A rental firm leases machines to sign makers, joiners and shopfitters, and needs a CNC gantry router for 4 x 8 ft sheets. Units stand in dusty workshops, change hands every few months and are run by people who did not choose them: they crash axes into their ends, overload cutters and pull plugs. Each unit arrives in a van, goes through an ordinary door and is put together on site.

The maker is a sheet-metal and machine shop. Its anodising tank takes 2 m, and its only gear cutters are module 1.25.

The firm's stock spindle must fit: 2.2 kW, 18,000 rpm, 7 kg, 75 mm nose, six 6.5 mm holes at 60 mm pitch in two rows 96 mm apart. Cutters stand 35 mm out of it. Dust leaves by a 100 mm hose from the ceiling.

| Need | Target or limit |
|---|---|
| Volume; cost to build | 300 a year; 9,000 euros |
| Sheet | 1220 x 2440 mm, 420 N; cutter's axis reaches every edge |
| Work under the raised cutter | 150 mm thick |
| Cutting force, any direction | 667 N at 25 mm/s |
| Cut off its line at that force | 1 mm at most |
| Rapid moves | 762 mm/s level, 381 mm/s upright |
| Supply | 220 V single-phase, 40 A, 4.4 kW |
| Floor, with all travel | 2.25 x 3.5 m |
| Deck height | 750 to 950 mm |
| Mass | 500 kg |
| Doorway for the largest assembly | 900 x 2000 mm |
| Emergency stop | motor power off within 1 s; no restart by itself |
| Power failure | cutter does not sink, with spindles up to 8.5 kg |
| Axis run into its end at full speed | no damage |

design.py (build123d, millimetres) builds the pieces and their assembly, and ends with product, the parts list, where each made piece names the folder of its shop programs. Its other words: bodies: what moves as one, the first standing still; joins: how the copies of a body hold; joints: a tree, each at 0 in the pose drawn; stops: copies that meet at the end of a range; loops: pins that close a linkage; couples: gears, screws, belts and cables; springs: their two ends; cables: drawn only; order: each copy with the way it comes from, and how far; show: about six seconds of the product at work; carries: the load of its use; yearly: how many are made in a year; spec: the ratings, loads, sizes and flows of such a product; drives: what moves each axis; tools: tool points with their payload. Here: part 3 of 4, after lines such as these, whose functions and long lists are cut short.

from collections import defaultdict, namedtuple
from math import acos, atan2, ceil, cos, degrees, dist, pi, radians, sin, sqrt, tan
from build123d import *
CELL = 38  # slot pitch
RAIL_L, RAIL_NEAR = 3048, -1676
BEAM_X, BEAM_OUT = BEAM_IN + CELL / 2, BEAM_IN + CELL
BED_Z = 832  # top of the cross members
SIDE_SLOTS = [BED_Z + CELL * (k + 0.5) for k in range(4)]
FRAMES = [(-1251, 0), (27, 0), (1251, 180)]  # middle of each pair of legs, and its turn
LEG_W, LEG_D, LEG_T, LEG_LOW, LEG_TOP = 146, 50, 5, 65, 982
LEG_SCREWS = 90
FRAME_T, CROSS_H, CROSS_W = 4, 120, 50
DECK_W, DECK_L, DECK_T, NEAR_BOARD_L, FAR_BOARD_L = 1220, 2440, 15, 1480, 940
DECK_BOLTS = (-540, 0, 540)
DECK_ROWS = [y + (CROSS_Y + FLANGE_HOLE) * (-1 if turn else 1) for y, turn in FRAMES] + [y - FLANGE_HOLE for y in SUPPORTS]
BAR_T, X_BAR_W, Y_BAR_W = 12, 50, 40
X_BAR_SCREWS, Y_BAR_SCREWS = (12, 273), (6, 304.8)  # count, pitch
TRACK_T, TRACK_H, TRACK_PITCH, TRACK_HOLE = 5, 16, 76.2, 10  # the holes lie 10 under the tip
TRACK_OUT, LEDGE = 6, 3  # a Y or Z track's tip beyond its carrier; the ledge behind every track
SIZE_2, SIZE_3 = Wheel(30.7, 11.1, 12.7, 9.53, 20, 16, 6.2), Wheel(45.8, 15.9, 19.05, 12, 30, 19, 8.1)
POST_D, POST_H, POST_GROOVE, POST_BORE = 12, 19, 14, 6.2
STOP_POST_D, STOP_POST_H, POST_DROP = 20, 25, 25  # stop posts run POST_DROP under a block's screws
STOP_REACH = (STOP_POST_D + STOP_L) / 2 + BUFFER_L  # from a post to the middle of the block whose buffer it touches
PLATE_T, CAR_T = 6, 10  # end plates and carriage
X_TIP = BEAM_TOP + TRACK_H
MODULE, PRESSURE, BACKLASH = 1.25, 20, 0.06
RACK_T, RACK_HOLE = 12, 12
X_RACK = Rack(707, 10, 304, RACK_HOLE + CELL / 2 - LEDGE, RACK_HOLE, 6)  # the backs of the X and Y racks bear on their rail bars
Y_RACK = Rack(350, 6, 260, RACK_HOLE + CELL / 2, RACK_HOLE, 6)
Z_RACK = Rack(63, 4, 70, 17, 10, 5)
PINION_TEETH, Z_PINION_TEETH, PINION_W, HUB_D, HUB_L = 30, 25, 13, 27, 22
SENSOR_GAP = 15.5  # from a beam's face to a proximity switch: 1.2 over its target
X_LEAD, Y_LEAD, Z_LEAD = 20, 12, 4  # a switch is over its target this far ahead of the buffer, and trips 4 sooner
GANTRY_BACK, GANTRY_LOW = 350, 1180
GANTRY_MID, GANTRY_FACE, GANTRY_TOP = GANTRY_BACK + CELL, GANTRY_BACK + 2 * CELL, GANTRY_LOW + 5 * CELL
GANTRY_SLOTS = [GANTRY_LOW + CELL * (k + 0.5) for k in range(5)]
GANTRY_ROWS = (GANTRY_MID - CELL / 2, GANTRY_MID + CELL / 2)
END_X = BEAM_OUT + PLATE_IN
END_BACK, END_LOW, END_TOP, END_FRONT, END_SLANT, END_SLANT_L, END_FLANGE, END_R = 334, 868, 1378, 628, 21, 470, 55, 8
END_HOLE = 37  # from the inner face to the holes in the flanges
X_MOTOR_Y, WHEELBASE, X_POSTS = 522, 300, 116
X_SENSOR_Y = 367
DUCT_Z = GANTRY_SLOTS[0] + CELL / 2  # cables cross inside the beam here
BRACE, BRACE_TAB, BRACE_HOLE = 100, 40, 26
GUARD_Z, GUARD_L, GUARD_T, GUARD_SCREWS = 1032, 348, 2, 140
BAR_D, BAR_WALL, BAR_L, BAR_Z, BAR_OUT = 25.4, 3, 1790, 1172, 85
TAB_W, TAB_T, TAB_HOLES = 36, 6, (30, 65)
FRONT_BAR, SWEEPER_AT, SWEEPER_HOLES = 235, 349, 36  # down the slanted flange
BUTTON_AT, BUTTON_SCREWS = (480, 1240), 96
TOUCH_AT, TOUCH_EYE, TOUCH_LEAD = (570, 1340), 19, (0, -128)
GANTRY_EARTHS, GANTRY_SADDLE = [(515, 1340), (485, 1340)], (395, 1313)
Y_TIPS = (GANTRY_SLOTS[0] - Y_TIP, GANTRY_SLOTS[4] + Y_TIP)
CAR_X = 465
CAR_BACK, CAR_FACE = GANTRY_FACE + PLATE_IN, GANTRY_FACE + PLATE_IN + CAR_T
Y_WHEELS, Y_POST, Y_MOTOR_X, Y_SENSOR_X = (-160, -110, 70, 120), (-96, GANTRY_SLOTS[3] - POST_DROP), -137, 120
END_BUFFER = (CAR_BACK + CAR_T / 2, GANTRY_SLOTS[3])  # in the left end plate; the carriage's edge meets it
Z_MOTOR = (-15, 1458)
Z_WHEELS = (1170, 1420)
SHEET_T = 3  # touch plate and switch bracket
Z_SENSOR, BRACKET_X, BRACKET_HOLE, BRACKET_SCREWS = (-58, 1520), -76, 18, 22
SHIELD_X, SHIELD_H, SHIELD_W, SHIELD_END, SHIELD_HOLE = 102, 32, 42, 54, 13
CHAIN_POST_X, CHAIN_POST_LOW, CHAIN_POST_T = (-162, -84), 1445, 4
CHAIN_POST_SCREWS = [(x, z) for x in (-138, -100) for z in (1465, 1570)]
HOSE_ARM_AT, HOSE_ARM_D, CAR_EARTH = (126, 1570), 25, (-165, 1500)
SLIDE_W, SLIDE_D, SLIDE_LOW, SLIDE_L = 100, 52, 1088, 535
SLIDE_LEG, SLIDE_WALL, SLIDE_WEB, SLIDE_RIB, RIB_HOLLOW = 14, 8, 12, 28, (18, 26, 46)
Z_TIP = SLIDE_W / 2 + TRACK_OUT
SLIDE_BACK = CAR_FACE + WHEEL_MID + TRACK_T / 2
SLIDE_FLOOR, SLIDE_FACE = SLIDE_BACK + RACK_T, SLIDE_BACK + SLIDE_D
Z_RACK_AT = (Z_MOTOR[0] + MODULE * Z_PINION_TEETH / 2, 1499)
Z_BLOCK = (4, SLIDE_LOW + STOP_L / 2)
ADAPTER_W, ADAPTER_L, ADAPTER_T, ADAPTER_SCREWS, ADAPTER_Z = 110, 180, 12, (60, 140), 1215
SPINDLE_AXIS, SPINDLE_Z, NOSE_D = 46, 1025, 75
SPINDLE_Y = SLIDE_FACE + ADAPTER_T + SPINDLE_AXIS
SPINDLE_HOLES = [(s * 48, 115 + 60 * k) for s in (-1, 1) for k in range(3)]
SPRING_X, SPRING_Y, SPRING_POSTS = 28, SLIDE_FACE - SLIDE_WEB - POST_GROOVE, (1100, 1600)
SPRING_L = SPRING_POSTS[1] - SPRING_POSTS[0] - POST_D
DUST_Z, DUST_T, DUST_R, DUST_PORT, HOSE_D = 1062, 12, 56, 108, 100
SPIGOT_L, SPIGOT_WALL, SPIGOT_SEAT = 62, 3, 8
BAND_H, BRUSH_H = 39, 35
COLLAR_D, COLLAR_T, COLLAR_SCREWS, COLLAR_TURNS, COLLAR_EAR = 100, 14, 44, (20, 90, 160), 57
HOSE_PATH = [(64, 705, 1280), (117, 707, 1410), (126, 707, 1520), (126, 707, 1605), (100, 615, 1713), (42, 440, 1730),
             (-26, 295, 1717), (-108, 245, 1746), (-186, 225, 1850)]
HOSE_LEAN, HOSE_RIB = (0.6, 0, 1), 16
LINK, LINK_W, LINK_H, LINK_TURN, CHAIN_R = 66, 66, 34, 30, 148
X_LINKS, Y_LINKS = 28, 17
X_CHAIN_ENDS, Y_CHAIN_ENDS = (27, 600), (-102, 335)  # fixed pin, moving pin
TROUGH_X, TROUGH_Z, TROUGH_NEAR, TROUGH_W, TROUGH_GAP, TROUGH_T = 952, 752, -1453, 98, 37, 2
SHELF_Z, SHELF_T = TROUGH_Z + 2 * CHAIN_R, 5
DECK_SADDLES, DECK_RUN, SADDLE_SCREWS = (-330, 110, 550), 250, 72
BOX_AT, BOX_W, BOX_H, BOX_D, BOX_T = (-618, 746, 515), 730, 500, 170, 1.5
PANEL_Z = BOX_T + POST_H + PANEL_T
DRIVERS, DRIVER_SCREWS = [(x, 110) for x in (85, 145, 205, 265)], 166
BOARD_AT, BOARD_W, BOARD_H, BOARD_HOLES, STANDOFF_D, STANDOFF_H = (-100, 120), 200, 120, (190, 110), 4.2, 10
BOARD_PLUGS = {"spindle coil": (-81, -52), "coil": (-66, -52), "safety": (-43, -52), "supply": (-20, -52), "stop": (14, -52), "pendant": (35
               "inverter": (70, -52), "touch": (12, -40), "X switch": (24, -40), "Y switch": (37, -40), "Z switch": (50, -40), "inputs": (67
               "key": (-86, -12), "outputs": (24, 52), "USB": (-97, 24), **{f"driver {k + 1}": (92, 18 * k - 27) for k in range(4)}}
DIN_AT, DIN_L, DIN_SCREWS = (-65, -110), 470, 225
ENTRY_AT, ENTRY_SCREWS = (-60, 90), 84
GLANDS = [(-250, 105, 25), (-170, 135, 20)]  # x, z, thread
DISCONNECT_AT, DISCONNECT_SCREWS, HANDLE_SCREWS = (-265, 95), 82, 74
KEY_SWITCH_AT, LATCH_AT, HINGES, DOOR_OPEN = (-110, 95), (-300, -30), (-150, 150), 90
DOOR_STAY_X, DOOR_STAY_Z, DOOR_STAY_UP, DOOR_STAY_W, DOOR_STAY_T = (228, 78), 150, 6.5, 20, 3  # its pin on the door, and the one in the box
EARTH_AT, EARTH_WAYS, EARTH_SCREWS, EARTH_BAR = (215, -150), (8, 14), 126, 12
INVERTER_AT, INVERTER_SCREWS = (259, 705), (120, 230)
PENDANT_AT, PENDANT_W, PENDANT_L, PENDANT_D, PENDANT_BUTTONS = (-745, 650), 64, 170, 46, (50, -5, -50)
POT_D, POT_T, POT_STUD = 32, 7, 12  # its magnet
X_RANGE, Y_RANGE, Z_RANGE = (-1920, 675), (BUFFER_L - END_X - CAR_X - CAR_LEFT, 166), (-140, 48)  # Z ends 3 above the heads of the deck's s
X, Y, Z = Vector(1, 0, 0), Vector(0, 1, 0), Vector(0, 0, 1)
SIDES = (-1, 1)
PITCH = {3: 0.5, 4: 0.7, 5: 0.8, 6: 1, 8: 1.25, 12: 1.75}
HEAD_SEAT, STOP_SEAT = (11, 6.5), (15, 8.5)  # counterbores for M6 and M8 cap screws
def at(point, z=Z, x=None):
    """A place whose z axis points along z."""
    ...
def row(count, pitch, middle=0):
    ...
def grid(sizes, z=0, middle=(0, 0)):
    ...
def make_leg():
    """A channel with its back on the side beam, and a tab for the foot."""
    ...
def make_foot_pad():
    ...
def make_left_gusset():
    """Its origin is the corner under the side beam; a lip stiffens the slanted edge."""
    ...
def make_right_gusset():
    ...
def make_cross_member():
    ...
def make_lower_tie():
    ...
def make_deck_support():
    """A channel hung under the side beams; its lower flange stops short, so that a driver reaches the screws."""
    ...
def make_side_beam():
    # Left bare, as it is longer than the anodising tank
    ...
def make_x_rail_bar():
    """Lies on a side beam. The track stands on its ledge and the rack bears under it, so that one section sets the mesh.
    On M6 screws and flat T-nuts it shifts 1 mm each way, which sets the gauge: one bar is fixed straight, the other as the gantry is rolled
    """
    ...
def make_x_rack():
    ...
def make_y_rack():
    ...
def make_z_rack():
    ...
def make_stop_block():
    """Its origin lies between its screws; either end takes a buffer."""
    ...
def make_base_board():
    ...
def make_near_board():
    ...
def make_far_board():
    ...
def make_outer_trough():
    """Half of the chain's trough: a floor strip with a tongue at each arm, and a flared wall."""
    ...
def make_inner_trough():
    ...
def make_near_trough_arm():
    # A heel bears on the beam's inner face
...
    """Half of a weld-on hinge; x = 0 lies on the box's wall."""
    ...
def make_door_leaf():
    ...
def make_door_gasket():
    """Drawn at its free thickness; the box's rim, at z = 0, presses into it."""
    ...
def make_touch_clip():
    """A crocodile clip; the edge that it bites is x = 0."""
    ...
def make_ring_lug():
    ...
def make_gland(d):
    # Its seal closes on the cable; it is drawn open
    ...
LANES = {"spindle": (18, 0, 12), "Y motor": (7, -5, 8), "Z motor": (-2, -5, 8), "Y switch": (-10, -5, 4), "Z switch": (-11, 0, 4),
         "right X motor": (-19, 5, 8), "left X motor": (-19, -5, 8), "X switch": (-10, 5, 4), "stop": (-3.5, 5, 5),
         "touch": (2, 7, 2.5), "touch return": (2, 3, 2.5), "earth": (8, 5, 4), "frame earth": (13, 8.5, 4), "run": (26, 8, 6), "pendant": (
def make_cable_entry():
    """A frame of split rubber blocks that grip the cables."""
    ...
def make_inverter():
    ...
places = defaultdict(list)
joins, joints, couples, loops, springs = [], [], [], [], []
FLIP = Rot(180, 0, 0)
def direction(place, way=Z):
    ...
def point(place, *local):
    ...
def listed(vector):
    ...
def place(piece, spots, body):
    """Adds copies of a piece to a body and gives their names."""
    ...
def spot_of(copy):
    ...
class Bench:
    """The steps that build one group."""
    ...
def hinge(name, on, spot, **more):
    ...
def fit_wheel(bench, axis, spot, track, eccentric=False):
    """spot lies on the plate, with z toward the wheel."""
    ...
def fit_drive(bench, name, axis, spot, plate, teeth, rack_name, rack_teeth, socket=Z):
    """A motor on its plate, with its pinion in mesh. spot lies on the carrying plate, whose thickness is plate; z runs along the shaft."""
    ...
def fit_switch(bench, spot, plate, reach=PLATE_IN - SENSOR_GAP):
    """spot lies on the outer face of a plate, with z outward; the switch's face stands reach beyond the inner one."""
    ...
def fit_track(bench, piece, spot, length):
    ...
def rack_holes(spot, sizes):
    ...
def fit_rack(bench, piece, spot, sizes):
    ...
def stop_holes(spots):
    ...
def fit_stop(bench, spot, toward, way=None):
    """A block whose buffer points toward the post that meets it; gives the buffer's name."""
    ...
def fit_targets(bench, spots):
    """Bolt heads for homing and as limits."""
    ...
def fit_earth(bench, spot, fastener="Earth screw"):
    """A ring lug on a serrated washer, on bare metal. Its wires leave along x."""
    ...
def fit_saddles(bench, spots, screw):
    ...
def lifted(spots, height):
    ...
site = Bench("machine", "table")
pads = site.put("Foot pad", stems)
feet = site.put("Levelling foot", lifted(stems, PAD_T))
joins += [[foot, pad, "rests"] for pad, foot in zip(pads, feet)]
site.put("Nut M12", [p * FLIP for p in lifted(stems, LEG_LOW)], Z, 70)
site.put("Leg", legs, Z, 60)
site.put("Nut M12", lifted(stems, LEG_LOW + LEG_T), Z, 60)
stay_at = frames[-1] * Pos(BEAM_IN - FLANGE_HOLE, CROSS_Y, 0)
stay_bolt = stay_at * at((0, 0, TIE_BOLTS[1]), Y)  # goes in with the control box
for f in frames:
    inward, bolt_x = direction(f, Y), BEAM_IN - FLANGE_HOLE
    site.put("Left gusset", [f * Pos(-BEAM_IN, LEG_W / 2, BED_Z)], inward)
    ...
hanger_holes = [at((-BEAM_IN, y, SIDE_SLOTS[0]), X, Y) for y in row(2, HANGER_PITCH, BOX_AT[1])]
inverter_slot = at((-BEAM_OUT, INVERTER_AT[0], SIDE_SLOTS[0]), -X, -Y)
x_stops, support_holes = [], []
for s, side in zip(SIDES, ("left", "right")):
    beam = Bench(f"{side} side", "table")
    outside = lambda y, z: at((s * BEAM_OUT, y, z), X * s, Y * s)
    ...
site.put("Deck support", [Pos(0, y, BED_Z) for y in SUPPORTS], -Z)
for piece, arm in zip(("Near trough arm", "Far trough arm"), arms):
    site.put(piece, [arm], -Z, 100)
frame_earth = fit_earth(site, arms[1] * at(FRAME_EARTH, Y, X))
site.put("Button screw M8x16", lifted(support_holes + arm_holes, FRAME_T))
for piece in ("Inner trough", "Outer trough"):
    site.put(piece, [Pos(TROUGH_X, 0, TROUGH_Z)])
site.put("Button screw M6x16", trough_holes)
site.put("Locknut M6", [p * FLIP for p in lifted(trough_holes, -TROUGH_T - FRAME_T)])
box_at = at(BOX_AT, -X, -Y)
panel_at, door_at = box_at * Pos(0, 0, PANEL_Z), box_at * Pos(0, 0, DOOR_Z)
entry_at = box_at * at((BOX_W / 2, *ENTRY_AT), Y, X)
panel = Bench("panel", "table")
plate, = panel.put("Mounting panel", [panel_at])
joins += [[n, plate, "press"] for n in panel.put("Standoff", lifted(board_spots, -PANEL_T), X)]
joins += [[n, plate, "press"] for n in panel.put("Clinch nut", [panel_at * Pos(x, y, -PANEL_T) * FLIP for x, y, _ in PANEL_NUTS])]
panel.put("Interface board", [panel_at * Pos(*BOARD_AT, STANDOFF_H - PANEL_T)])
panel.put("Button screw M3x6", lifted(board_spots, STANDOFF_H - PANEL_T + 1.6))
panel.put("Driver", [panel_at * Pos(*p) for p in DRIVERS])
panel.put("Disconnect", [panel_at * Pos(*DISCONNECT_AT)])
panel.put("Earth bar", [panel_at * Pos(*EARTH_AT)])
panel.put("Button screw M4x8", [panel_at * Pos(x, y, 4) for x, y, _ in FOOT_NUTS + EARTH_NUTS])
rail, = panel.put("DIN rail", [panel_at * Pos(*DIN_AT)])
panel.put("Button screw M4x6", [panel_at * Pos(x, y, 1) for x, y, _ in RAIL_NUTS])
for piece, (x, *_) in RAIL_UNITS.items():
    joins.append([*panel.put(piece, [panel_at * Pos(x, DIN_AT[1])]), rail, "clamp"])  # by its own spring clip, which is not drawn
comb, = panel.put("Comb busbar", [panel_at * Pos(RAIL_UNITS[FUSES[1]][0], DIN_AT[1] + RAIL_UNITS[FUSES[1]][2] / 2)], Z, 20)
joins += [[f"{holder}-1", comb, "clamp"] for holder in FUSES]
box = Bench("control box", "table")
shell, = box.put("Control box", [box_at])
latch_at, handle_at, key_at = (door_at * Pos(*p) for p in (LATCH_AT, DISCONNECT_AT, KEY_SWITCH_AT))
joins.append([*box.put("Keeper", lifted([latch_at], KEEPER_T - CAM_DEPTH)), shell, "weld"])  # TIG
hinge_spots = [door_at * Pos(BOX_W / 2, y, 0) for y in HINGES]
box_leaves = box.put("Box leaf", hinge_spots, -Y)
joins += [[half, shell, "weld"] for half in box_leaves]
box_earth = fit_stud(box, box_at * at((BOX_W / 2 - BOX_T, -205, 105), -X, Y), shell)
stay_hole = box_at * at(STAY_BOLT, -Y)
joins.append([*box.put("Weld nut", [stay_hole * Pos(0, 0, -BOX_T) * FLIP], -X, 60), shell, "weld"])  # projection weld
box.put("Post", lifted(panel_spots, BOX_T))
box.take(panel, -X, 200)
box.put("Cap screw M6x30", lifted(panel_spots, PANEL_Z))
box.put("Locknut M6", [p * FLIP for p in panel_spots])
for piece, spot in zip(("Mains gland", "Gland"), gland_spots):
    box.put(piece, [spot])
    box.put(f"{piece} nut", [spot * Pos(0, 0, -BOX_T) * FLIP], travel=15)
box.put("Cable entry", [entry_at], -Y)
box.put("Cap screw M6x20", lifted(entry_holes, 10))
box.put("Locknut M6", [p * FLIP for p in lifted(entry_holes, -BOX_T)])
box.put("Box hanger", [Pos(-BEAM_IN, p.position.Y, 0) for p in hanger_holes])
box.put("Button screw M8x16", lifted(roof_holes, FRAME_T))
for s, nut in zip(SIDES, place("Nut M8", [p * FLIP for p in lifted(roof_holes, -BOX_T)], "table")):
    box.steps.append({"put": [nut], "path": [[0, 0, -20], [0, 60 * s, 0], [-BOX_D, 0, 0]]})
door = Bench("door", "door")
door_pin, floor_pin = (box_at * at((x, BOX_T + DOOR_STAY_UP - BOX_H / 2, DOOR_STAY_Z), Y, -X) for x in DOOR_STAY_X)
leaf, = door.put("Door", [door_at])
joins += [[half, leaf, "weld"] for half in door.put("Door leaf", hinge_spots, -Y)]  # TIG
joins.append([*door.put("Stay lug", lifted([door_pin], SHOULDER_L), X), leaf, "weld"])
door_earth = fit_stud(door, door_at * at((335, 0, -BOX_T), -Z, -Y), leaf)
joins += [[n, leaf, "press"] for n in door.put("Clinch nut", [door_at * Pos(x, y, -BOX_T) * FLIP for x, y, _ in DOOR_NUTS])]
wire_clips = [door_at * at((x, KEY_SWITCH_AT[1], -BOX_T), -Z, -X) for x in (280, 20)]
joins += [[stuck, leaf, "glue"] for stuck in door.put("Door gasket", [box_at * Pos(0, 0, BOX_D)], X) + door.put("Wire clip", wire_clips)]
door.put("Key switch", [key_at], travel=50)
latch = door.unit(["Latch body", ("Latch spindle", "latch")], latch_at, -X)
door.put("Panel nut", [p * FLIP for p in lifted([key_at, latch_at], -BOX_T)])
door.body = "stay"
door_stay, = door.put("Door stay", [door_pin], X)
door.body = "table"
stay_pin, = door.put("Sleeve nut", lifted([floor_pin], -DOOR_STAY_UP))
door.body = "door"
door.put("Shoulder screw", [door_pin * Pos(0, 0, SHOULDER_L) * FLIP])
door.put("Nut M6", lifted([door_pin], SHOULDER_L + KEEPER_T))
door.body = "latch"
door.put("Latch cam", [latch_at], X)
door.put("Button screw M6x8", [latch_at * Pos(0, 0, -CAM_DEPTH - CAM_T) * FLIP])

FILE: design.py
hinge("door", "table", hinge_spots[0] * at(HINGE_PIN, Y), range=[0, DOOR_OPEN], after={"latch": 90}, holds_by="hand")
hinge("latch", "door", latch_at, range=[0, 90], holds_by=latch)
hinge("stay", "door", door_pin)
loops.append({"between": ["stay", "table"], "type": "slot", "at": listed(floor_pin.position), "axis": listed(Z), "along": listed(direction(door_pin, X))})
box.steps += [{"group": door.name, "steps": door.steps}, {"put": ["@door"], "path": [[0, -CAM_BITE - 0.5, 0], [-90, 0, 0]]}]
box.body = "door"
handle = box.unit(["Disconnect plate", ("Disconnect knob", "disconnect")], handle_at, -X)
box.put("Button screw M4x10", [door_at * Pos(x, y, 6) for x, y, _ in DOOR_NUTS])
hinge("disconnect", "door", handle_at, range=[0, 90], holds_by=handle)
box.body = "table"
joins += [[pin, half, "press"] for pin, half in zip(box.put("Hinge pin", [p * at(HINGE_PIN + Y * HINGE_L, Y) for p in hinge_spots], travel=55), box_leaves)]
box.put("Button screw M6x8", [floor_pin * Pos(0, 0, -DOOR_STAY_UP - BOX_T) * FLIP])
site.take(box, X, 60)
site.put("Button screw M8x16", lifted(hanger_holes, FRAME_T))
site.put("Box stay", [stay_at], X, 160)
site.put("Button screw M8x16", lifted([stay_hole], LEG_T))
site.put("Hex bolt M12x30", lifted([stay_bolt], LEG_T), travel=35)
site.put("Nut M12", [stay_bolt * Pos(0, 0, -FRAME_T - LEG_T) * FLIP])
inverter_at = at((-BEAM_OUT - FRAME_T, *INVERTER_AT), -X, -Y)
site.put("Inverter plate", lifted([inverter_at], -FRAME_T))
site.put("Button screw M8x16", [inverter_slot * Pos(x, 0, FRAME_T) for x in row(2, LEG_SCREWS)])
site.put("Inverter", [inverter_at])
site.put("Button screw M4x12", [inverter_at * Pos(p) for p in grid(INVERTER_SCREWS, 8)])

# The pendant (stop, reset, spindle start) goes where the operator stands; its magnet parks it on a leg at the loading end
pendant_at = at((PENDANT_AT[0], FRAMES[0][0] - LEG_W / 2 - POT_T, PENDANT_AT[1]), -Y, X)
buttons = [pendant_at * Pos(0, y, 0) for y in PENDANT_BUTTONS]
pendant = Bench("pendant", "table")
pendant.step(place("Pendant", [pendant_at], "table") + place("Pendant stop", buttons[:1], "table") + place("Pendant button", buttons[1:], "table"), -Y, 40)
joins.append([*pendant.put("Pendant magnet", [pendant_at], Y), "Leg-1", "magnet"])
site.take(pendant, -Y, 40)

# Deck
base, = site.put("Base board", [Pos(0, 0, BED_Z)])
deck_holes = [Pos(x, y, BED_Z) for x in DECK_BOLTS for y in DECK_ROWS]
site.put("Countersunk screw M8x30", lifted(deck_holes, DECK_T))
site.put("Locknut M8", [p * FLIP for p in lifted(deck_holes, -FRAME_T)], travel=15)
fit_saddles(site, [at((x, DECK_RUN, BED_Z), -Z, X) for x in DECK_SADDLES], "Pan screw")
for piece, y in (("Near board", (NEAR_BOARD_L - DECK_L) / 2), ("Far board", (DECK_L - FAR_BOARD_L) / 2)):
    joins.append([*site.put(piece, [Pos(0, y, BED_Z + DECK_T)]), base, "glue"])

# Gantry beam with its rails and rack
gantry = Bench("gantry", "gantry")
on_face = lambda x, z, s=1: at((x, GANTRY_FACE, z), Y, X * -s)
bars = [on_face(0, GANTRY_SLOTS[2 + 2 * s], s) for s in SIDES]
bar_holes = [bar * Pos(x, 0, 0) for bar in bars for x in row(*Y_BAR_SCREWS)]
y_stop = on_face(CAR_X + Y_POST[0] + Y_RANGE[1] + STOP_REACH, GANTRY_SLOTS[3])
targets = [on_face(CAR_X + Y_SENSOR_X + end - Y_LEAD * s, GANTRY_SLOTS[1]) for end, s in zip(Y_RANGE, SIDES)]
rack_at = on_face(CAR_X + Y_MOTOR_X + sum(Y_RANGE) / 2, GANTRY_SLOTS[3] - RACK_HOLE + MODULE)
brace_holes = [at((s * (END_X - BRACE - BRACE_HOLE), y, GANTRY_LOW), -Z, X) for s in SIDES for y in GANTRY_ROWS]

anchor_holes = [Pos(Y_CHAIN_ENDS[0] + LINK / 2, y, GANTRY_TOP) for y in GANTRY_ROWS]
gantry_beam, = gantry.put("Gantry beam", [at((0, GANTRY_MID, GANTRY_SLOTS[2]), X, Y)], Z)
gantry.put("T-nut M8", bar_holes + targets + brace_holes, X, 2 * END_X)
gantry.put("T-nut M6", rack_holes(rack_at, Y_RACK) + anchor_holes, X, 2 * END_X)
gantry.put("T-nut M8", stop_holes([y_stop]), X, END_X)
gantry.put("Y rail bar", bars)
gantry.put("Countersunk screw M8x25", lifted(bar_holes, BAR_T + LEDGE))
for s, tip in zip(SIDES, Y_TIPS):
    fit_track(gantry, "Y track", on_face(0, tip, s) * Pos(0, 0, BAR_T + TRACK_T / 2), 2 * END_X)
fit_rack(gantry, "Y rack", rack_at, Y_RACK)
fit_targets(gantry, targets)
y_buffer = fit_stop(gantry, y_stop, -X)

# Carriage and Z slide
car, slide = Bench("carriage", "carriage"), Bench("slide", "slide")
front = lambda x, z, y=CAR_FACE, way=None: at((CAR_X + x, y, z), Y, way)
behind = lambda x, z, y=CAR_BACK, way=None: at((CAR_X + x, y, z), -Y, way)
car.put("Carriage plate", [Pos(CAR_X, CAR_BACK, 0)])
for x, z, way in Y_AXLES:
    fit_wheel(car, "Y", behind(x, z, way=way), "Y track-1" if way else "Y track-2", bool(way))
for x, z, way in Z_AXLES:
    fit_wheel(car, "Z", front(x, z, way=way), "Z track-2" if way else "Z track-1", bool(way))
y_post, *z_posts = car.posts("Stop post", [behind(*Y_POST), *[front(*p) for p in Z_POSTS]], "Countersunk screw M8x25", CAR_T)
fit_switch(car, front(Y_SENSOR_X, GANTRY_SLOTS[1]), CAR_T)
slide.put("Z slide", [Pos(CAR_X, SLIDE_BACK, SLIDE_MID)])
for s in SIDES:
    fit_track(slide, "Z track", behind(s * Z_TIP, SLIDE_MID, SLIDE_BACK - TRACK_T / 2, Z * -s), SLIDE_L)
fit_rack(slide, "Z rack", behind(*Z_RACK_AT, SLIDE_FLOOR, -Z), Z_RACK)
anchors = [behind(s * SPRING_X, SPRING_POSTS[0], SLIDE_FACE - SLIDE_WEB) for s in SIDES]
slide.put("Post", anchors)
slide.put("Cap screw M6x30", lifted(anchors, POST_H))
z_target = at((CAR_X - SLIDE_W / 2, SPRING_Y, Z_TARGET), -X, Z)
slide.put("Washer M8", [z_target])
slide.put("Hex bolt M8x10", lifted([z_target], 1.6))
adapter_at = front(0, ADAPTER_Z, SLIDE_FACE, -X)
slide.put("Spindle plate", [adapter_at])
slide.put("Cap screw M6x16", [adapter_at * Pos(p) for p in grid(ADAPTER_SCREWS, ADAPTER_T - HEAD_SEAT[1])])
car.take(slide, Z, SLIDE_L)
car.body = "slide"
z_buffer = fit_stop(car, behind(*Z_BLOCK, SLIDE_FLOOR, -Z), Z, -Z)
car.body = "carriage"
shields = [Pos(CAR_X + s * SHIELD_X, CAR_FACE, SHIELD_Z) * Rot(0, 90 - 90 * s, 0) for s in SIDES]
car.put("Wheel shield", shields, Y)
car.put("Button screw M4x8", [p * at((SHIELD_HOLE, GUARD_T, z - SHIELD_Z), Y) for p in shields for z in Z_WHEELS])
spring_spots = [Pos(CAR_X + s * SPRING_X, SPRING_Y, SPRING_POSTS[0] + POST_D / 2) for s in SIDES]
# The springs are hooked on the slide's posts and then drawn up to the carriage's; here they go in at their fitted length
for name, spot in zip(car.put("Balance spring", spring_spots, Z, SLIDE_L), spring_spots):
    springs.append({"copy": name, "from": ["carriage", listed(point(spot, 0, 0, SPRING_L))], "to": ["slide", listed(spot.position)]})
car.put("Spring post", [front(*p) for p in SPRING_TOPS], Z)
car.put("Countersunk screw M6x20", [behind(*p) for p in SPRING_TOPS])
home = Bench("Z switch", "carriage")
home.put("Switch bracket", [Pos(CAR_X + BRACKET_X, CAR_FACE, Z_SENSOR[1])])
fit_switch(home, at((CAR_X + BRACKET_X - SHEET_T, SPRING_Y, Z_SENSOR[1]), -X), SHEET_T, Z_SENSOR[0] - BRACKET_X)
car.take(home, Y, 80)
car.put("Button screw M4x10", [front(*p, CAR_FACE + SHEET_T) for p in BRACKET_HOLES], travel=15)
car.put("Chain post", [Pos(CAR_X, CAR_BACK, 0)], -Y)
car.put("Button screw M6x12", [behind(x, z, CAR_BACK - CHAIN_POST_T) for x, z in CHAIN_POST_SCREWS])
car_earth = fit_earth(car, front(*CAR_EARTH, way=Z))
p_clip_at = behind(*EAR_HOLES[1], way=Z - X)
car.put("P clip", [p_clip_at])
car.put("Button screw M6x20", lifted([p_clip_at], 1.5))
car.put("Locknut M6", [front(*EAR_HOLES[1])])
gantry.take(car, -X, 2 * END_X)

# End plates
x_posts = []
for s, side in zip(SIDES, ("Left", "Right")):
    end = Bench(f"{side.lower()} end", "gantry")
    inner = lambda y, z: at((s * END_X, y, z), X * -s)
    outer = lambda y, z: at((s * (END_X + PLATE_T), y, z), X * s, Y * s)
    plate, = end.put(f"{side} end plate", [Pos(s * END_X, 0, 0)])
    for y in row(2, WHEELBASE, X_MOTOR_Y):
        fit_wheel(end, "X", inner(y, X_TIP + SIZE_2.r), "X track-1" if s < 0 else "X track-2")
    x_posts += end.posts("Stop post", [inner(y, SIDE_SLOTS[3] - POST_DROP) for y in row(2, X_POSTS, X_MOTOR_Y)], "Button screw M8x20", PLATE_T)
    end.put("Wheel guard", [at((s * END_X, X_MOTOR_Y, GUARD_Z), Z, X * s)])
    end.put("Button screw M6x8", lifted([inner(y, GUARD_SCREW_Z) for y in row(2, GUARD_SCREWS, X_MOTOR_Y)], 2))
    joins.append([*end.put("Grommet", [outer(GANTRY_MID, DUCT_Z)]), plate, "press"])
    sweeper = at(on_slant(SWEEPER_AT + SWEEPER_HOLES / 2, s * (END_X + END_HOLE)), SLANT_OUT, X * s)
    end.put("Rail sweeper", [sweeper])
    end.put("Button screw M6x10", [sweeper * Pos(0, y, FRAME_T) for y in row(2, SWEEPER_HOLES)])
    if s < 0:
        end_buffer, = end.put("Buffer", [inner(*END_BUFFER)])
        end.unit(["Stop box", "Stop button"], outer(*BUTTON_AT), -X)
        end.put("Button screw M4x12", [outer(*BUTTON_AT) * Pos(0, y, 6) for y in row(2, BUTTON_SCREWS)])
    else:
        fit_switch(end, outer(X_SENSOR_Y, SIDE_SLOTS[1]), PLATE_T)
        end.put("Chain shelf", [Pos(END_X + PLATE_T, X_CHAIN_ENDS[1] + LINK / 2, SHELF_Z)], X)
        end.put("Button screw M6x12", lifted([outer(*p) for p in SHELF_SCREWS], SHELF_T))
        peg, *_ = [end.put(piece, lifted([outer(*TOUCH_AT)], height))[0] for piece, height in (("Post", 0), ("Axle washer", POST_H), ("Cap screw M6x30", POST_H + 3))]
        gantry_earths = [fit_earth(end, outer(*p) * Rot(0, 0, -90)) for p in GANTRY_EARTHS]
        fit_saddles(end, [outer(*GANTRY_SADDLE) * Rot(0, 0, 90)], "Button screw M4x8")
    gantry.take(end, X * s, 60)
    gantry.put("Button screw M8x25", [outer(y, z) for y, z in BEAM_ENDS])
    gantry.put("Brace", [at((s * END_X, GANTRY_MID, GANTRY_LOW), Z, X * s)], -Y, 90)
    gantry.put("Button screw M6x10", lifted([inner(y, BRACE_SCREW_Z) for y in GANTRY_ROWS], FRAME_T))
gantry.put("Button screw M8x16", lifted(brace_holes, FRAME_T))
TIES = (150, 355, 700)
joins += [[tie, gantry_beam, "snap"] for tie in gantry.put("Cable tie", [Pos(x, GANTRY_MID, GANTRY_TOP) for x in TIES])]

# The gantry rolls on from the far end; then come the stops and the four drives
site.take(gantry, Y, 1100)
x_buffers = [fit_stop(site, spot, Y * -s) for spot, s in zip(x_stops, SIDES * 2)]
site.body = "gantry"
for k, (s, side) in enumerate(zip(SIDES, ("left", "right"))):
    fit_drive(site, f"{side} X", "X", at((s * (END_X + PLATE_T), X_MOTOR_Y, X_PINION_Z), X * -s, Z), PLATE_T, PINION_TEETH,
              f"X rack-{k + 1}", X_RACK.teeth, Z if s < 0 else Y)
site.body = "carriage"
fit_drive(site, "Y", "Y", behind(Y_MOTOR_X, Y_PINION_Z, CAR_FACE, Z), CAR_T, Z_PINION_TEETH, "Y rack-1", Y_RACK.teeth)
fit_drive(site, "Z", "Z", front(*Z_MOTOR, CAR_BACK, X), CAR_T, Z_PINION_TEETH, "Z rack-1", Z_RACK.teeth)

# Spindle, cutter and dust foot
site.body = "slide"
spindle_at, dust_at = Pos(CAR_X, SPINDLE_Y, SPINDLE_Z), Pos(CAR_X, SPINDLE_Y, DUST_Z)
spindle, _, shaft = site.unit(["Spindle", "Fan cover", ("Spindle shaft", "spindle")], spindle_at, Y)
site.put("Cap screw M6x20", [spindle_at * at((x, 10 - SPINDLE_AXIS, z), Y) for x, z in SPINDLE_HOLES])
hinge("spindle", "slide", spindle_at * Pos(0, 0, 100))
site.body = "spindle"
collet, _, cutter = [site.put(piece, [spindle_at], -Z, 60)[0] for piece in ("Collet", "Collet nut", "Cutter")]
joins.append([collet, cutter, "clamp"])
foot = Bench("dust foot", "slide")
plate, = foot.put("Dust plate", [dust_at])
spigot_at = dust_at * Pos(0, DUST_PORT, DUST_T - SPIGOT_SEAT)
spigot, = foot.put("Dust spigot", [spigot_at])
collar, = foot.put("Dust collar", [dust_at * Pos(0, 0, DUST_T)])
collar_holes = [dust_at * Pos(p) * FLIP for p in COLLAR_HOLES]
foot.put("Washer M5", collar_holes)
foot.put("Cap screw M5x25", lifted(collar_holes, 1))
magnets = foot.put("Magnet", [dust_at * Pos(p) for p in MAGNETS], -Z)
site.take(foot, -Z, 110)
site.body = "slide"
site.put("Cap screw M5x25", [dust_at * at((EAR_HALF, -COLLAR_EAR, DUST_T + COLLAR_T / 2), X)])
cuff, = site.put("Hose cuff", [spigot_at * Pos(0, 0, SPIGOT_L - 30)])
skirt = Bench("skirt", "slide")
band, brush = skirt.unit(["Skirt band", "Brush"], dust_at * Pos(0, 0, DUST_T - BAND_H), Z)
ring, = skirt.put("Skirt ring", [dust_at])
site.take(skirt, -Z, 90)
joins += [[spigot, plate, "glue"], [ring, band, "glue"], [band, brush, "crimp"], [collar, spindle, "clamp"], [cuff, spigot, "clamp"]]
joins += [join for magnet in magnets for join in ([magnet, plate, "glue"], [magnet, ring, "magnet"])]

# Hose, on a clip and an arm
site.body = "carriage"
site.put("Hose arm", [front(*HOSE_ARM_AT)])
site.put("Button screw M8x25", [behind(*HOSE_ARM_AT)])
site.put("Set screw M8x25", [front(*HOSE_ARM_AT, CAR_FACE + HOSE_ARM_L + 11)])
clip, = site.put("Hose clip", [Pos(CAR_X + HOSE_ARM_AT[0], HOSE_PATH[2][1], HOSE_ARM_AT[1])], Y)
hose, = place("Dust hose", [Pos(CAR_X, 0, 0)], "carriage")
site.steps.append({"put": [hose], "in_place": "threaded"})
joins.append([clip, hose, "clamp"])

# Safety bars, behind and ahead of the gantry: they are bolted rigid, push a bystander clear, and trip no switch
site.body = "gantry"
for name, spot in (("back bar", at((0, END_BACK, BAR_Z), -Y, X)), ("front bar", at(on_slant(FRONT_BAR), SLANT_OUT, -X))):
    bar = Bench(name, "gantry")
    tab_spots, middle = [spot * Pos(s * (END_X + END_HOLE), 0, 0) for s in SIDES], spot * Pos(0, 0, BAR_OUT)
    pipe, = bar.put("Safety bar", [middle])
    joins += [[tab, pipe, "weld"] for tab in bar.put("Bar tab", tab_spots, -direction(spot))]  # MIG, a fillet each side
    joins += [[plug, pipe, "press"] for plug in bar.put("Tube plug", [middle * at((s * BAR_L / 2, 0, 0), X * s) for s in SIDES])]
    site.take(bar, direction(spot), 60)
    site.put("Button screw M6x12", [p * Pos(0, -down, TAB_T) for p in tab_spots for down in TAB_HOLES])

# The touch plate hangs behind the washer of its peg; the clip, which goes on the collet nut, is parked on its edge
probe = Bench("touch plate", "gantry")
touch_at = at((END_X + PLATE_T + 8, TOUCH_AT[0], TOUCH_AT[1] - (TOUCH_EYE - POST_D) / 2), -X, -Y)
touch_lug_at, touch_clip_at = touch_at * at((*TOUCH_LEAD, 0), -Z, -Y), touch_at * Pos(20, -70, SHEET_T) * FLIP
plate, = probe.put("Touch plate", [touch_at])
probe.put("Countersunk screw M4x8", [touch_at * Pos(*TOUCH_LEAD, SHEET_T)])
probe.put("Ring lug", [touch_lug_at])
probe.put("Nut M4", lifted([touch_lug_at], 1))
joins += [[*probe.put("Touch clip", [touch_clip_at], -Y), plate, "clamp"], [plate, peg, "rests"]]
site.steps += [{"group": probe.name, "steps": probe.steps}, {"put": ["@" + probe.name], "path": [[0, 0, (TOUCH_EYE - POST_D) / 2], [40, 0, 0]]}]


class Chain:
    """An energy chain: out along x from its fixed pin, round a half turn, and back over itself to the moving pin."""

    def __init__(self, axis, start, count, ends, fixed, moving):
        self.start, self.count, self.reach = start, count, ends[0] - ends[1]
        self.names = [f"{axis} link {k + 1}" for k in range(count)]
        self.bodies = [fixed, *self.names, moving]
        pins = self.pins(0)
        self.spots = [start * Pos(-LINK, 0, 0)] + [start * Pos(u, 0, v) * Rot(0, -a, 0) for (u, v), a in zip(pins, [*self.headings(0), 180])]
        self.ends = [self.spots[0], self.spots[-1] * FLIP]

    def pins(self, travel):
        def walk(centre):
            def on_path(run):
                turn = min(max(run - centre, 0) / CHAIN_R, pi)
                return min(run, centre) + CHAIN_R * sin(turn) - max(run - centre - pi * CHAIN_R, 0), CHAIN_R * (1 - cos(turn))
            run, pins = 0, [(0, 0)]
            for _ in range(self.count):
                for _ in range(6):
                    run += LINK - dist(on_path(run), pins[-1])
                pins.append(on_path(run))
            return pins
        end = self.reach - travel
        centre = (self.count * LINK - pi * CHAIN_R + end) / 2
        for _ in range(5):
            centre += (end - walk(centre)[-1][0]) / 2
        return walk(centre)

    def headings(self, travel):
        pins = self.pins(travel)
        return [degrees(atan2(abs(b[1] - a[1]), b[0] - a[0])) for a, b in zip(pins, pins[1:])]

    def bends(self, travel):
        headings = [0, *self.headings(travel)]
        return [b - a for a, b in zip(headings, headings[1:])]

    def pose(self, travel):
        return {name: round(b - a, 6) for name, a, b in zip(self.names, self.bends(0), self.bends(travel))}

    def fit(self, bench, *seats):
        """seats: the thickness that each end is bolted through, or 0 where it has T-nuts."""
        for body, spot, seat in zip((self.bodies[0], self.bodies[-1]), self.ends, seats):
            bench.body = body
            bench.put("Chain end", [spot], travel=20)
            bolts = [spot * Pos(LINK / 2, y, -LINK_H / 2) for y in row(2, CELL)]
            bench.put("Button screw M6x20" if seat > 4 else "Button screw M6x16", lifted(bolts, 4))
            if seat:
                bench.put("Locknut M6", [p * FLIP for p in lifted(bolts, -seat)], travel=15)
        # The links snap together, and their own stops set the bend; the stops are not drawn
        links = [place("Chain link", [spot], name)[0] for name, spot in zip(self.names, self.spots[1:])]
        bench.steps += [{"put": [link], "in_place": "opened"} for link in links]
        for name, on, spot, bend in zip(self.names, self.bodies, self.spots[1:], self.bends(0)):
            hinge(name, on, spot * at((0, 0, 0), -Y), range=[-bend, LINK_TURN - bend], limp=True)
        loops.append({"between": self.bodies[-2:], "at": listed(self.spots[-1].position), "axis": listed(direction(self.start, Y))})

    def stations(self):
        return [(body, spot * Pos(LINK / 2, 0, 0)) for body, spot in zip(self.bodies, self.spots)]


x_chain = Chain("X", at((TROUGH_X, X_CHAIN_ENDS[0], TROUGH_Z + LINK_H / 2), Z, -Y), X_LINKS, X_CHAIN_ENDS, "table", "gantry")
y_chain = Chain("Y", at((Y_CHAIN_ENDS[0], GANTRY_MID, GANTRY_TOP + LINK_H / 2), Z, -X), Y_LINKS, Y_CHAIN_ENDS, "gantry", "carriage")
x_chain.fit(site, TROUGH_T + FRAME_T, SHELF_T)
y_chain.fit(site, 0, CHAIN_POST_T)


# ---------------------------------------------------------------- cables

def via(body, spot, way):
    return [body, listed(spot), listed(Vector(way).normalized())]


def station(body, spot, way, side):
    """A section of a bundle of cables."""
    return body, at(spot, Vector(way).cross(Vector(side)), way)


def lane(name, stations):
    return [via(body, point(spot, 0, *LANES[name][:2]), direction(spot, X)) for body, spot in stations]


def in_box(x, y, z, way):
    return via("table", point(box_at, x, y, z), direction(box_at, Vector(way)))


def on_unit(name, edge, x, way, high=25):
    """A terminal on the upper (1) or lower (-1) edge of a unit on the DIN rail."""
    return in_box(RAIL_UNITS[name][0] + x, DIN_AT[1] + edge * RAIL_UNITS[name][2] / 2, PANEL_Z + high, way)


def from_board(plug, toward):
    """Out of one of the board's keyed plugs, and over to one side."""
    spot = Vector(*BOARD_AT, PANEL_Z + STANDOFF_H + 1) + Vector(*BOARD_PLUGS[plug])
    return [in_box(*spot, Z), in_box(*(spot + (toward + Z) * 35), toward)]


def from_driver(k):
    return [in_box(DRIVERS[k][0] - 5, DRIVERS[k][1] - 75, 110, -Y), in_box(DRIVERS[k][0] + 40, ENTRY_AT[0] - 5, 100, X)]


def to_motor(number, body):
    spot = places["Geared motor"][number - 1]
    return [via(body, point(spot, *MOTOR_SOCKET), direction(spot, -X))]


def on_lug(lug, leaving=False):
    body, spot = lug
    return via(body, point(spot, 18, 0, 3.5), direction(spot, X if leaving else -X))


def from_bar(way, s):
    """Out of one way of the earth bar, to the side s."""
    return in_box(EARTH_AT[0] + s * EARTH_BAR / 2, row(*EARTH_WAYS, EARTH_AT[1])[way], PANEL_Z + 8, X * s)


def to_key():
    """Along the hinge, where the cable twists as the door opens, and across the door to the key switch."""
    return [in_box(300, -150, 135, X), in_box(348, -100, 150, Y), via("door", point(door_at, 348, 40, -14), Z),
            *[via("door", point(clip, 0, 0, 4), Y) for clip in wire_clips],
            via("door", point(key_at, 30, 0, -62), Y), via("door", point(key_at, 0, 0, -38), -X)]


def cable(d, *runs, finish="black rubber"):
    return {"d": d, "finish": finish, "through": [p for run in runs for p in ([run] if isinstance(run[0], str) else run)]}


def bundled(name, start, stations, *rest, **more):
    return cable(LANES[name][2], start, lane(name, stations), *rest, **more)


ORANGE, GREY, EARTH = "#e07a45 plastic", "grey plastic", "#5a9a32 plastic"
entry = [("table", entry_at * Pos(x, 0, 0)) for x in (-15, 20)]
under_deck = [station("table", (-620, 262, 520), (1, 0, 1), Y), *[station("table", (x, DECK_RUN, BED_Z - SADDLE_H / 2), X, Y) for x in DECK_SADDLES],
              station("table", (800, DECK_RUN, 790), X, Y), station("table", (TROUGH_X, 115, TROUGH_Z + LINK_H / 2), -Y, X)]
x_run = [*x_chain.stations(), station("gantry", (TROUGH_X, 680, SHELF_Z + LINK_H / 2), Y, X)]
climb = [station("gantry", (945, 725, 1110), Z, X), station("gantry", (930, 675, 1152), (-0.25, -1, 0), X), station("gantry", (892, 490, 1165), (-0.15, -1, 0.3), X),
         station("gantry", (END_X + PLATE_T + SADDLE_H / 2 + 1, *GANTRY_SADDLE), Z, -Y), station("gantry", (873, 392, 1361), Z, -Y),
         station("gantry", (836, GANTRY_MID, 1397), -X, -Y)]
y_run = [*[station("gantry", (x, GANTRY_MID, GANTRY_TOP + 11), -X, -Y) for x in TIES[::-1]], *y_chain.stations(),
         station("carriage", (CAR_X - 60, GANTRY_MID, GANTRY_TOP + 2 * CHAIN_R + LINK_H / 2), X, -Y)]
to_gantry = entry + under_deck + x_run
to_carriage = to_gantry + climb + y_run
along_box = [in_box(60, -25, 85, X)]
under_inverter = lambda x, way: via("table", point(inverter_at, x, -105, 80), way)
on_car = lambda x, y, z, way: via("carriage", (CAR_X + x, y, z), way)
duct = lambda y: [via("gantry", (s * (END_X + 18), GANTRY_MID + y, DUCT_Z), -X) for s in (1, -1)]
through_gland = lambda k: [in_box(GLANDS[k][0], y - BOX_H / 2, GLANDS[k][1], Y) for y in (-30, 15)]
from_floor = lambda k: in_box(GLANDS[k][0] - 120, 8 - BOX_AT[2], 230, (1, 0, -1))

round_the_shelf = to_gantry + climb[:2]

cables = [
    bundled("spindle", [under_inverter(40, -Z), via("table", (-790, 235, 505), X)], under_deck[1:] + x_run + climb + y_run,
            on_car(15, 405, 1650, (1, 0.5, -0.35)), via("carriage", point(p_clip_at, P_CLIP_EYE), X - Z), on_car(173, 432, 1539, -Z),
            on_car(160, 472, 1500, (-0.3, 1, 0)), on_car(105, 565, 1515, (-1, 1, 1)), on_car(42, 615, 1585, (-1, 0.4, 0)),
            via("slide", point(spindle_at, *SPINDLE_PLUG) + Z * 40, -Z), via("slide", point(spindle_at, *SPINDLE_PLUG), -Z), finish=ORANGE),
    bundled("left X motor", from_driver(0), round_the_shelf, via("gantry", (900, 440, DUCT_Z - 8), -Y), duct(-4),
            via("gantry", (-905, 410, 1170), (-0.2, 0.5, -1)), to_motor(1, "gantry")),
    bundled("right X motor", from_driver(1), to_gantry, via("gantry", (950, 745, 1000), -Z), to_motor(2, "gantry")),
    bundled("Y motor", from_driver(2), to_carriage, on_car(-25, 415, 1672, (0, 1, -0.4)), on_car(-67, 458, 1650, (-1, 0.7, -0.4)),
            on_car(-130, 540, 1540, (-0.1, 0.4, -1)), to_motor(3, "carriage")),
    bundled("Z motor", from_driver(3), to_carriage, on_car(-15, 380, 1635, (0, -0.4, -1)), to_motor(4, "carriage")),

    bundled("X switch", from_board("X switch", -Y) + along_box, to_gantry, via("gantry", (925, 745, 990), (-0.3, 0, -1)),
            via("gantry", (902, 620, 872), -Y), via("gantry", (902, 400, 880), -Y), via("gantry", (BEAM_OUT + SENSOR_GAP + SENSOR_L, X_SENSOR_Y, SIDE_SLOTS[1]), -X)),
    bundled("Y switch", from_board("Y switch", -Y) + along_box, to_carriage, on_car(20, 420, 1662, (1, 0.4, -0.35)), on_car(92, 460, 1632, (0.6, 1, -0.6)),
            on_car(108, 500, 1520, -Z), on_car(Y_SENSOR_X, 525, 1270, -Z), on_car(Y_SENSOR_X, GANTRY_FACE + SENSOR_GAP + SENSOR_L, GANTRY_SLOTS[1], -Y)),
    bundled("Z switch", from_board("Z switch", -Y) + along_box, to_carriage, on_car(-12, 420, 1668, (0, 1, -0.3)), on_car(-72, 470, 1635, (-1, 0.5, -0.7)),
            on_car(-135, 495, 1548, -Z), on_car(Z_SENSOR[0] - SENSOR_L, SPRING_Y, Z_SENSOR[1], X)),
    bundled("stop", from_board("stop", -Y) + along_box, round_the_shelf, via("gantry", (888, 435, DUCT_Z - 4), -Y), duct(5),
            via("gantry", (-882, 415, 1255), (0, 0.3, 1)), via("gantry", (-875, 455, 1312), Y), via("gantry", (-872, BUTTON_AT[0], BUTTON_AT[1] + 40), -Z), finish=GREY),
    # The last lengths of the touch plate's two leads are coiled and reach the whole gantry; they are drawn short
    bundled("touch", from_board("touch", -Y) + along_box, round_the_shelf, on_lug(("gantry", touch_lug_at))),
    bundled("touch return", from_board("touch", -Y) + along_box, round_the_shelf, via("gantry", (870, 490, 1235), Z), via("gantry", point(touch_clip_at, 36, 0, -1), Y)),
    cable(16, from_floor(0), through_gland(0), in_box(-290, -60, 110, Y), in_box(DISCONNECT_AT[0] - 15, DISCONNECT_AT[1] - 35, 65, Y)),  # mains: L, N and PE
    # Earth: every way of the bar and every lug takes one wire. The mains PE is 6 mm2, the others are 4
    cable(5, from_bar(0, -1), in_box(100, -220, 30, -X), in_box(-250, -220, 30, -X), in_box(-308, -150, 36, Y), in_box(-308, -40, 36, Y),
          in_box(DISCONNECT_AT[0], DISCONNECT_AT[1] - 35, 45, Y), finish=EARTH),
    *[cable(4, *runs, finish=EARTH) for runs in (
        (from_bar(1, -1), in_box(110, -205, 30, -X), in_box(50, -200, 34, (-1, 0.2, 0)), on_unit("Logic supply", -1, 10, Y)),
        (from_bar(2, -1), in_box(125, -192, 32, -X), on_unit("Terminal block", -1, 15, Y)),
        (from_bar(3, -1), in_box(162, -176, 38, -X), on_unit("Spindle terminals", -1, 9, Y)),
        (from_bar(4, 1), in_box(325, -140, 70, (1, 0, 1)), on_lug(box_earth)),
        (from_bar(5, 1), in_box(295, -125, 110, (0.4, 0.2, 1)), in_box(325, -80, 155, Y), on_lug(door_earth)),
        (from_bar(6, 1), lane("frame earth", entry + under_deck[:-1]), via("table", (885, 110, 722), -Y), on_lug(frame_earth)),
        (from_bar(7, 1), lane("earth", round_the_shelf), via("gantry", (885, 545, 1175), (-0.3, -1, 0.6)), on_lug(gantry_earths[0])),
        (on_lug(gantry_earths[1], True), via("gantry", (862, 435, 1258), -Y), lane("earth", climb[3:] + y_run), on_car(-20, 415, 1682, (0, 1, -0.4)),
         on_car(-62, 464, 1662, (-1, 0.5, -0.4)), on_car(-160, 478, 1570, -Z), on_lug(car_earth)))],
    cable(12, in_box(DISCONNECT_AT[0] + 15, DISCONNECT_AT[1] - 35, 65, -Y), via("table", point(spot_of(comb), -15, BUSBAR_H, 25), -Z), finish=GREY),  # 6 mm2
    # Spindle branch, 4 mm2
    cable(10, on_unit("Spindle fuse holder", -1, 0, -Y), in_box(-204, -205, 48, X), on_unit("Spindle contactor", -1, 0, Y), finish=GREY),
    cable(10, on_unit("Spindle contactor", 1, 8, Y), in_box(-85, -18, 32, X), in_box(80, -18, 32, X), on_unit("Spindle terminals", 1, 0, -Y), finish=GREY),
    cable(12, on_unit("Spindle terminals", -1, -5, -Y), in_box(195, -210, 70, X), lane("spindle", entry), via("table", (-790, 300, 470), -X), under_inverter(-40, Z)),
    # Drive branch, 1.5 mm2
    cable(8, on_unit("Fuse holder", -1, 0, -Y), in_box(-158, -195, 80, X), on_unit("Contactor", -1, 0, Y), finish=GREY),
    cable(8, on_unit("Contactor", 1, 8, Y), in_box(-20, -22, 52, X), on_unit("Terminal block", 1, -28, -Y), finish=GREY),
    *[cable(8, on_unit("Terminal block", 1, 12 * k - 10, Y), in_box(x - 5, y - 75, 60, Y), finish=GREY) for k, (x, y) in enumerate(DRIVERS)],
    cable(6, on_unit("Logic fuse holder", -1, 0, -Y), in_box(-150, -185, 30, X), in_box(-50, -185, 30, X), on_unit("Logic supply", -1, -8, Y), finish=GREY),  # 0.75 mm2
    *[cable(4, from_board(f"driver {k + 1}", X), in_box(44, 190, 70 + 8 * k, Y), in_box(x - 22, 222, 70 + 8 * k, X), in_box(x - 5, y + 75, 70 + 8 * k, -Y), finish=GREY)
      for k, (x, y) in enumerate(DRIVERS)],  # 5 V step, direction and alarm, isolated from the mains inside the driver
    cable(4, from_board("supply", -Y), in_box(-50, 5, 75, (1, -0.3, 0)), on_unit("Logic supply", 1, 0, -Y, 55), finish="red plastic"),
    cable(5, from_board("coil", -Y), on_unit("Contactor", 1, -12, -Y, 55), finish="red plastic"),  # coil and mirror contact
    cable(5, from_board("spindle coil", -Y), on_unit("Spindle contactor", 1, -12, -Y, 55), finish="red plastic"),
    cable(7, from_board("safety", -Y), on_unit("Safety relay", 1, 0, -Y, 55), finish="red plastic"),
    cable(5, from_board("key", -Y), in_box(-130, -70, 145, (1, -1, 0)), in_box(0, -150, 145, X), to_key(), finish=GREY),
    bundled("run", from_board("inverter", -Y) + along_box, entry, via("table", (-810, 280, 490), -X), under_inverter(0, Z), finish=GREY),  # run, speed and ready
    # The pendant's lead is tucked into the side beam's lowest slot, and pulls out to reach round the table
    bundled("pendant", from_board("pendant", -Y) + along_box, entry, via("table", (-800, 170, 560), (-0.2, -0.3, 1)), via("table", (-826, 110, 815), (0, -0.7, 1)),
            via("table", (-BEAM_OUT - 6, 40, SIDE_SLOTS[0]), (0.25, -1, 0)), *[via("table", (6 - BEAM_OUT, y, SIDE_SLOTS[0]), -Y) for y in (-30, -1170)],
            via("table", (-BEAM_OUT - 6, -1240, SIDE_SLOTS[0]), (-0.2, -1, 0)), via("table", (-818, -1305, 824), (0.5, -1, -0.7)),
            via("table", point(pendant_at, 0, PENDANT_L / 2 + 18, PENDANT_D / 2), -Z), finish=GREY),
    cable(6, from_floor(1), through_gland(1), in_box(-215, 0, 135, Y), in_box(-240, 105, 110, (-0.3, 1, -0.6)), in_box(-245, 142, 65, (0.3, 0.2, -1)),
          in_box(BOARD_AT[0] - BOARD_W / 2, BOARD_AT[1] + BOARD_PLUGS["USB"][1], PANEL_Z + STANDOFF_H + 4, X), finish=GREY),  # USB from the computer
    cable(HOSE_D + 4, via("slide", point(spigot_at, 0, 0, SPIGOT_L), Z), on_car(*HOSE_PATH[0], HOSE_LEAN), finish="#cfc9bb plastic"),  # stretch hose that follows Z
]


def job(moves):
    show, here, turned_by = [], Vector(), 0
    for *goal, seconds in moves:
        way = Vector(*goal) - here
        count = max(ceil(max(abs(way.X), abs(way.Y)) / (LINK / 3)), 1)
        for k in range(count):
            x, y, z = here + way * ((k + 1) / count)
            turned_by += 720 * seconds / count
            show.append({"move": {"X": x, "Y": y, "Z": z, "spindle": -turned_by, **x_chain.pose(x), **y_chain.pose(y)}, "seconds": seconds / count, "steady": True})
        here = Vector(*goal)
    return show


def copies(piece, part):
    return [spot * part for spot in places[piece]]


def made(piece, material, finish, **more):
    return {piece: {"folder": piece.lower().replace(" ", "_"), "material": material, "finish": finish, **more}}


def bought(name, material, finish, grams, *threads, **more):
    return {"bought": name, "material": material, "finish": finish, "grams": grams, "threads": list(threads), **more}


def thread(d, start, end, male=False, pitch=None):
    return {"male": male, "d": d, "pitch": pitch or PITCH[d], "from": list(start), "to": list(end)}


if __name__ == "__main__":
    assembly = Compound(children=[
        *copies("Foot pad", make_foot_pad()),  # Foot pad
        *copies("Levelling foot", make_levelling_foot()),  # Levelling foot
        *copies("Leg", make_leg()),  # Leg
        *copies("Left gusset", make_left_gusset()),  # Left gusset
        *copies("Right gusset", make_right_gusset()),  # Right gusset
        *copies("Cross member", make_cross_member()),  # Cross member
        *copies("Lower tie", make_lower_tie()),  # Lower tie
        *copies("Side beam", make_side_beam()),  # Side beam
        *copies("End cap", make_end_cap()),  # End cap
        *copies("X rail bar", make_x_rail_bar()),  # X rail bar
        *copies("X track", make_track(RAIL_L)),  # X track
        *copies("X rack", make_x_rack()),  # X rack
        *copies("Deck support", make_deck_support()),  # Deck support
        *copies("Near trough arm", make_near_trough_arm()),  # Near trough arm
        *copies("Far trough arm", make_far_trough_arm()),  # Far trough arm
        *copies("Earth lock washer", make_washer(4.3, 8, 0.5)),  # Earth lock washer
        *copies("Earth lug", make_ring_lug()),  # Earth lug
        *copies("Earth screw", make_button_screw(4, 6)),  # Earth screw
        *copies("Inner trough", make_inner_trough()),  # Inner trough
        *copies("Outer trough", make_outer_trough()),  # Outer trough
        *copies("Mounting panel", make_mounting_panel()),  # Mounting panel
        *copies("Standoff", make_washer(3, STANDOFF_D, STANDOFF_H)),  # Standoff
        *copies("Interface board", make_interface_board()),  # Interface board
        *copies("Driver", make_driver()),  # Driver
        *copies("Disconnect", make_disconnect()),  # Disconnect
        *copies("DIN rail", make_din_rail()),  # DIN rail
        *copies("Fuse holder", make_rail_unit("Fuse holder")),  # Fuse holder
        *copies("Contactor", make_rail_unit("Contactor")),  # Contactor
        *copies("Terminal block", make_rail_unit("Terminal block")),  # Terminal block
        *copies("Logic supply", make_rail_unit("Logic supply")),  # Logic supply
        *copies("Spindle fuse holder", make_rail_unit("Spindle fuse holder")),  # Spindle fuse holder
        *copies("Logic fuse holder", make_rail_unit("Logic fuse holder")),  # Logic fuse holder
        *copies("Spindle contactor", make_rail_unit("Spindle contactor")),  # Spindle contactor
        *copies("Safety relay", make_rail_unit("Safety relay")),  # Safety relay
        *copies("Spindle terminals", make_rail_unit("Spindle terminals")),  # Spindle terminals
        *copies("Comb busbar", make_comb_busbar()),  # Comb busbar
        *copies("Earth bar", make_earth_bar()),  # Earth bar
        *copies("Control box", make_control_box()),  # Control box
        *copies("Keeper", make_keeper()),  # Keeper
        *copies("Box leaf", make_box_leaf()),  # Box leaf
        *copies("Earth stud", make_earth_stud()),  # Earth stud
        *copies("Post", make_post()),  # Post
        *copies("Gland", make_gland(20)),  # Gland
        *copies("Mains gland", make_gland(25)),  # Mains gland
        *copies("Cable entry", make_cable_entry()),  # Cable entry
        *copies("Box hanger", make_box_hanger()),  # Box hanger
        *copies("Door", make_door()),  # Door
        *copies("Door leaf", make_door_leaf()),  # Door leaf
        *copies("Stay lug", make_stay_lug()),  # Stay lug
        *copies("Door stay", make_door_stay()),  # Door stay
        *copies("Door gasket", make_door_gasket()),  # Door gasket
        *copies("Wire clip", make_wire_clip()),  # Wire clip
        *copies("Key switch", make_key_switch()),  # Key switch
        *copies("Latch body", make_latch_body()),  # Latch body
        *copies("Latch spindle", make_latch_spindle()),  # Latch spindle
        *copies("Latch cam", make_latch_cam()),  # Latch cam
        *copies("Disconnect plate", make_disconnect_plate()),  # Disconnect plate
        *copies("Disconnect knob", make_disconnect_knob()),  # Disconnect knob
        *copies("Hinge pin", make_rod(HINGE_PIN_D, HINGE_L)),  # Hinge pin
        *copies("Box stay", make_box_stay()),  # Box stay
        *copies("Inverter plate", make_inverter_plate()),  # Inverter plate
        *copies("Inverter", make_inverter()),  # Inverter
        *copies("Pendant", make_pendant()),  # Pendant
        *copies("Pendant stop", make_stop_button()),  # Pendant stop
        *copies("Pendant button", make_push_button()),  # Pendant button
        *copies("Pendant magnet", make_pendant_magnet()),  # Pendant magnet
        *copies("Base board", make_base_board()),  # Base board
        *copies("Cable saddle", make_cable_saddle()),  # Cable saddle
        *copies("Pan screw", make_pan_screw()),  # Pan screw
        *copies("Near board", make_near_board()),  # Near board
        *copies("Far board", make_far_board()),  # Far board
        *copies("Gantry beam", make_gantry_beam()),  # Gantry beam
        *copies("Y rail bar", make_y_rail_bar()),  # Y rail bar
        *copies("Y track", make_track(2 * END_X)),  # Y track
        *copies("Y rack", make_y_rack()),  # Y rack
        *copies("Carriage plate", make_carriage_plate()),  # Carriage plate
        *copies("Wheel bush", make_wheel_bush()),  # Wheel bush
        *copies("Wheel race", make_wheel_race(SIZE_2)),  # Wheel race
        *copies("V wheel", make_v_wheel(SIZE_2)),  # V wheel
        *copies("Large bush", make_large_bush()),  # Large bush
        *copies("Large race", make_wheel_race(SIZE_3)),  # Large race
        *copies("Large V wheel", make_v_wheel(SIZE_3)),  # Large V wheel
        *copies("Axle washer", make_washer(6.4, 17, 3)),  # Axle washer
        *copies("Axle screw", make_axle_screw()),  # Axle screw
        *copies("Eccentric bush", make_eccentric_bush()),  # Eccentric bush
        *copies("Proximity switch", make_proximity_switch()),  # Proximity switch
        *copies("Z slide", make_z_slide()),  # Z slide
        *copies("Z track", make_track(SLIDE_L)),  # Z track
        *copies("Z rack", make_z_rack()),  # Z rack
        *copies("Spindle plate", make_spindle_plate()),  # Spindle plate
        *copies("Wheel shield", make_wheel_shield()),  # Wheel shield
        *copies("Balance spring", make_balance_spring()),  # Balance spring
        *copies("Spring post", make_spring_post()),  # Spring post
        *copies("Switch bracket", make_switch_bracket()),  # Switch bracket
        *copies("Chain post", make_chain_post()),  # Chain post
        *copies("P clip", make_p_clip()),  # P clip
        *copies("Stop block", make_stop_block()),  # Stop block
        *copies("Stop post", make_stop_post()),  # Stop post
        *copies("Buffer", make_buffer()),  # Buffer
        *copies("Left end plate", make_left_end_plate()),  # Left end plate
        *copies("Wheel guard", make_wheel_guard()),  # Wheel guard
        *copies("Grommet", make_grommet()),  # Grommet
        *copies("Rail sweeper", make_rail_sweeper()),  # Rail sweeper
        *copies("Stop box", make_stop_box()),  # Stop box
        *copies("Stop button", make_stop_button()),  # Stop button
        *copies("Brace", make_brace()),  # Brace
        *copies("Right end plate", make_right_end_plate()),  # Right end plate
        *copies("Chain shelf", make_chain_shelf()),  # Chain shelf
        *copies("Cable tie", make_cable_tie()),  # Cable tie
        *copies("Geared motor", make_geared_motor()),  # Geared motor
        *copies("Motor cap", make_motor_cap()),  # Motor cap
        *copies("Motor shaft", make_motor_shaft()),  # Motor shaft
        *copies("Motor plate", make_motor_plate()),  # Motor plate
        *copies("Key", make_key()),  # Key
        *copies("Pinion", make_pinion()),  # Pinion
        *copies("Z pinion", make_z_pinion()),  # Z pinion
        *copies("Spindle", make_spindle()),  # Spindle
        *copies("Fan cover", make_fan_cover()),  # Fan cover
        *copies("Spindle shaft", make_spindle_shaft()),  # Spindle shaft
        *copies("Collet", make_collet()),  # Collet
        *copies("Cutter", make_cutter()),  # Cutter
        *copies("Dust plate", make_dust_plate()),  # Dust plate
        *copies("Dust spigot", make_dust_spigot()),  # Dust spigot
        *copies("Dust collar", make_dust_collar()),  # Dust collar
        *copies("Magnet", make_magnet()),  # Magnet
        *copies("Skirt ring", make_skirt_ring()),  # Skirt ring
        *copies("Skirt band", make_skirt_band()),  # Skirt band
        *copies("Brush", make_brush()),  # Brush
        *copies("Hose cuff", make_hose_cuff()),  # Hose cuff
        *copies("Hose arm", make_hose_arm()),  # Hose arm
        *copies("Hose clip", make_hose_clip()),  # Hose clip
        *copies("Dust hose", make_dust_hose()),  # Dust hose
        *copies("Safety bar", make_safety_bar()),  # Safety bar
        *copies("Bar tab", make_bar_tab()),  # Bar tab
        *copies("Tube plug", make_tube_plug()),  # Tube plug
        *copies("Touch plate", make_touch_plate()),  # Touch plate

        *copies("Ring lug", make_ring_lug()),  # Ring lug
        *copies("Touch clip", make_touch_clip()),  # Touch clip
        *copies("Chain end", make_chain_end()),  # Chain end
        *copies("Chain link", make_chain_link()),  # Chain link
        *copies("Button screw M3x6", make_button_screw(3, 6)),  # Button screw M3x6
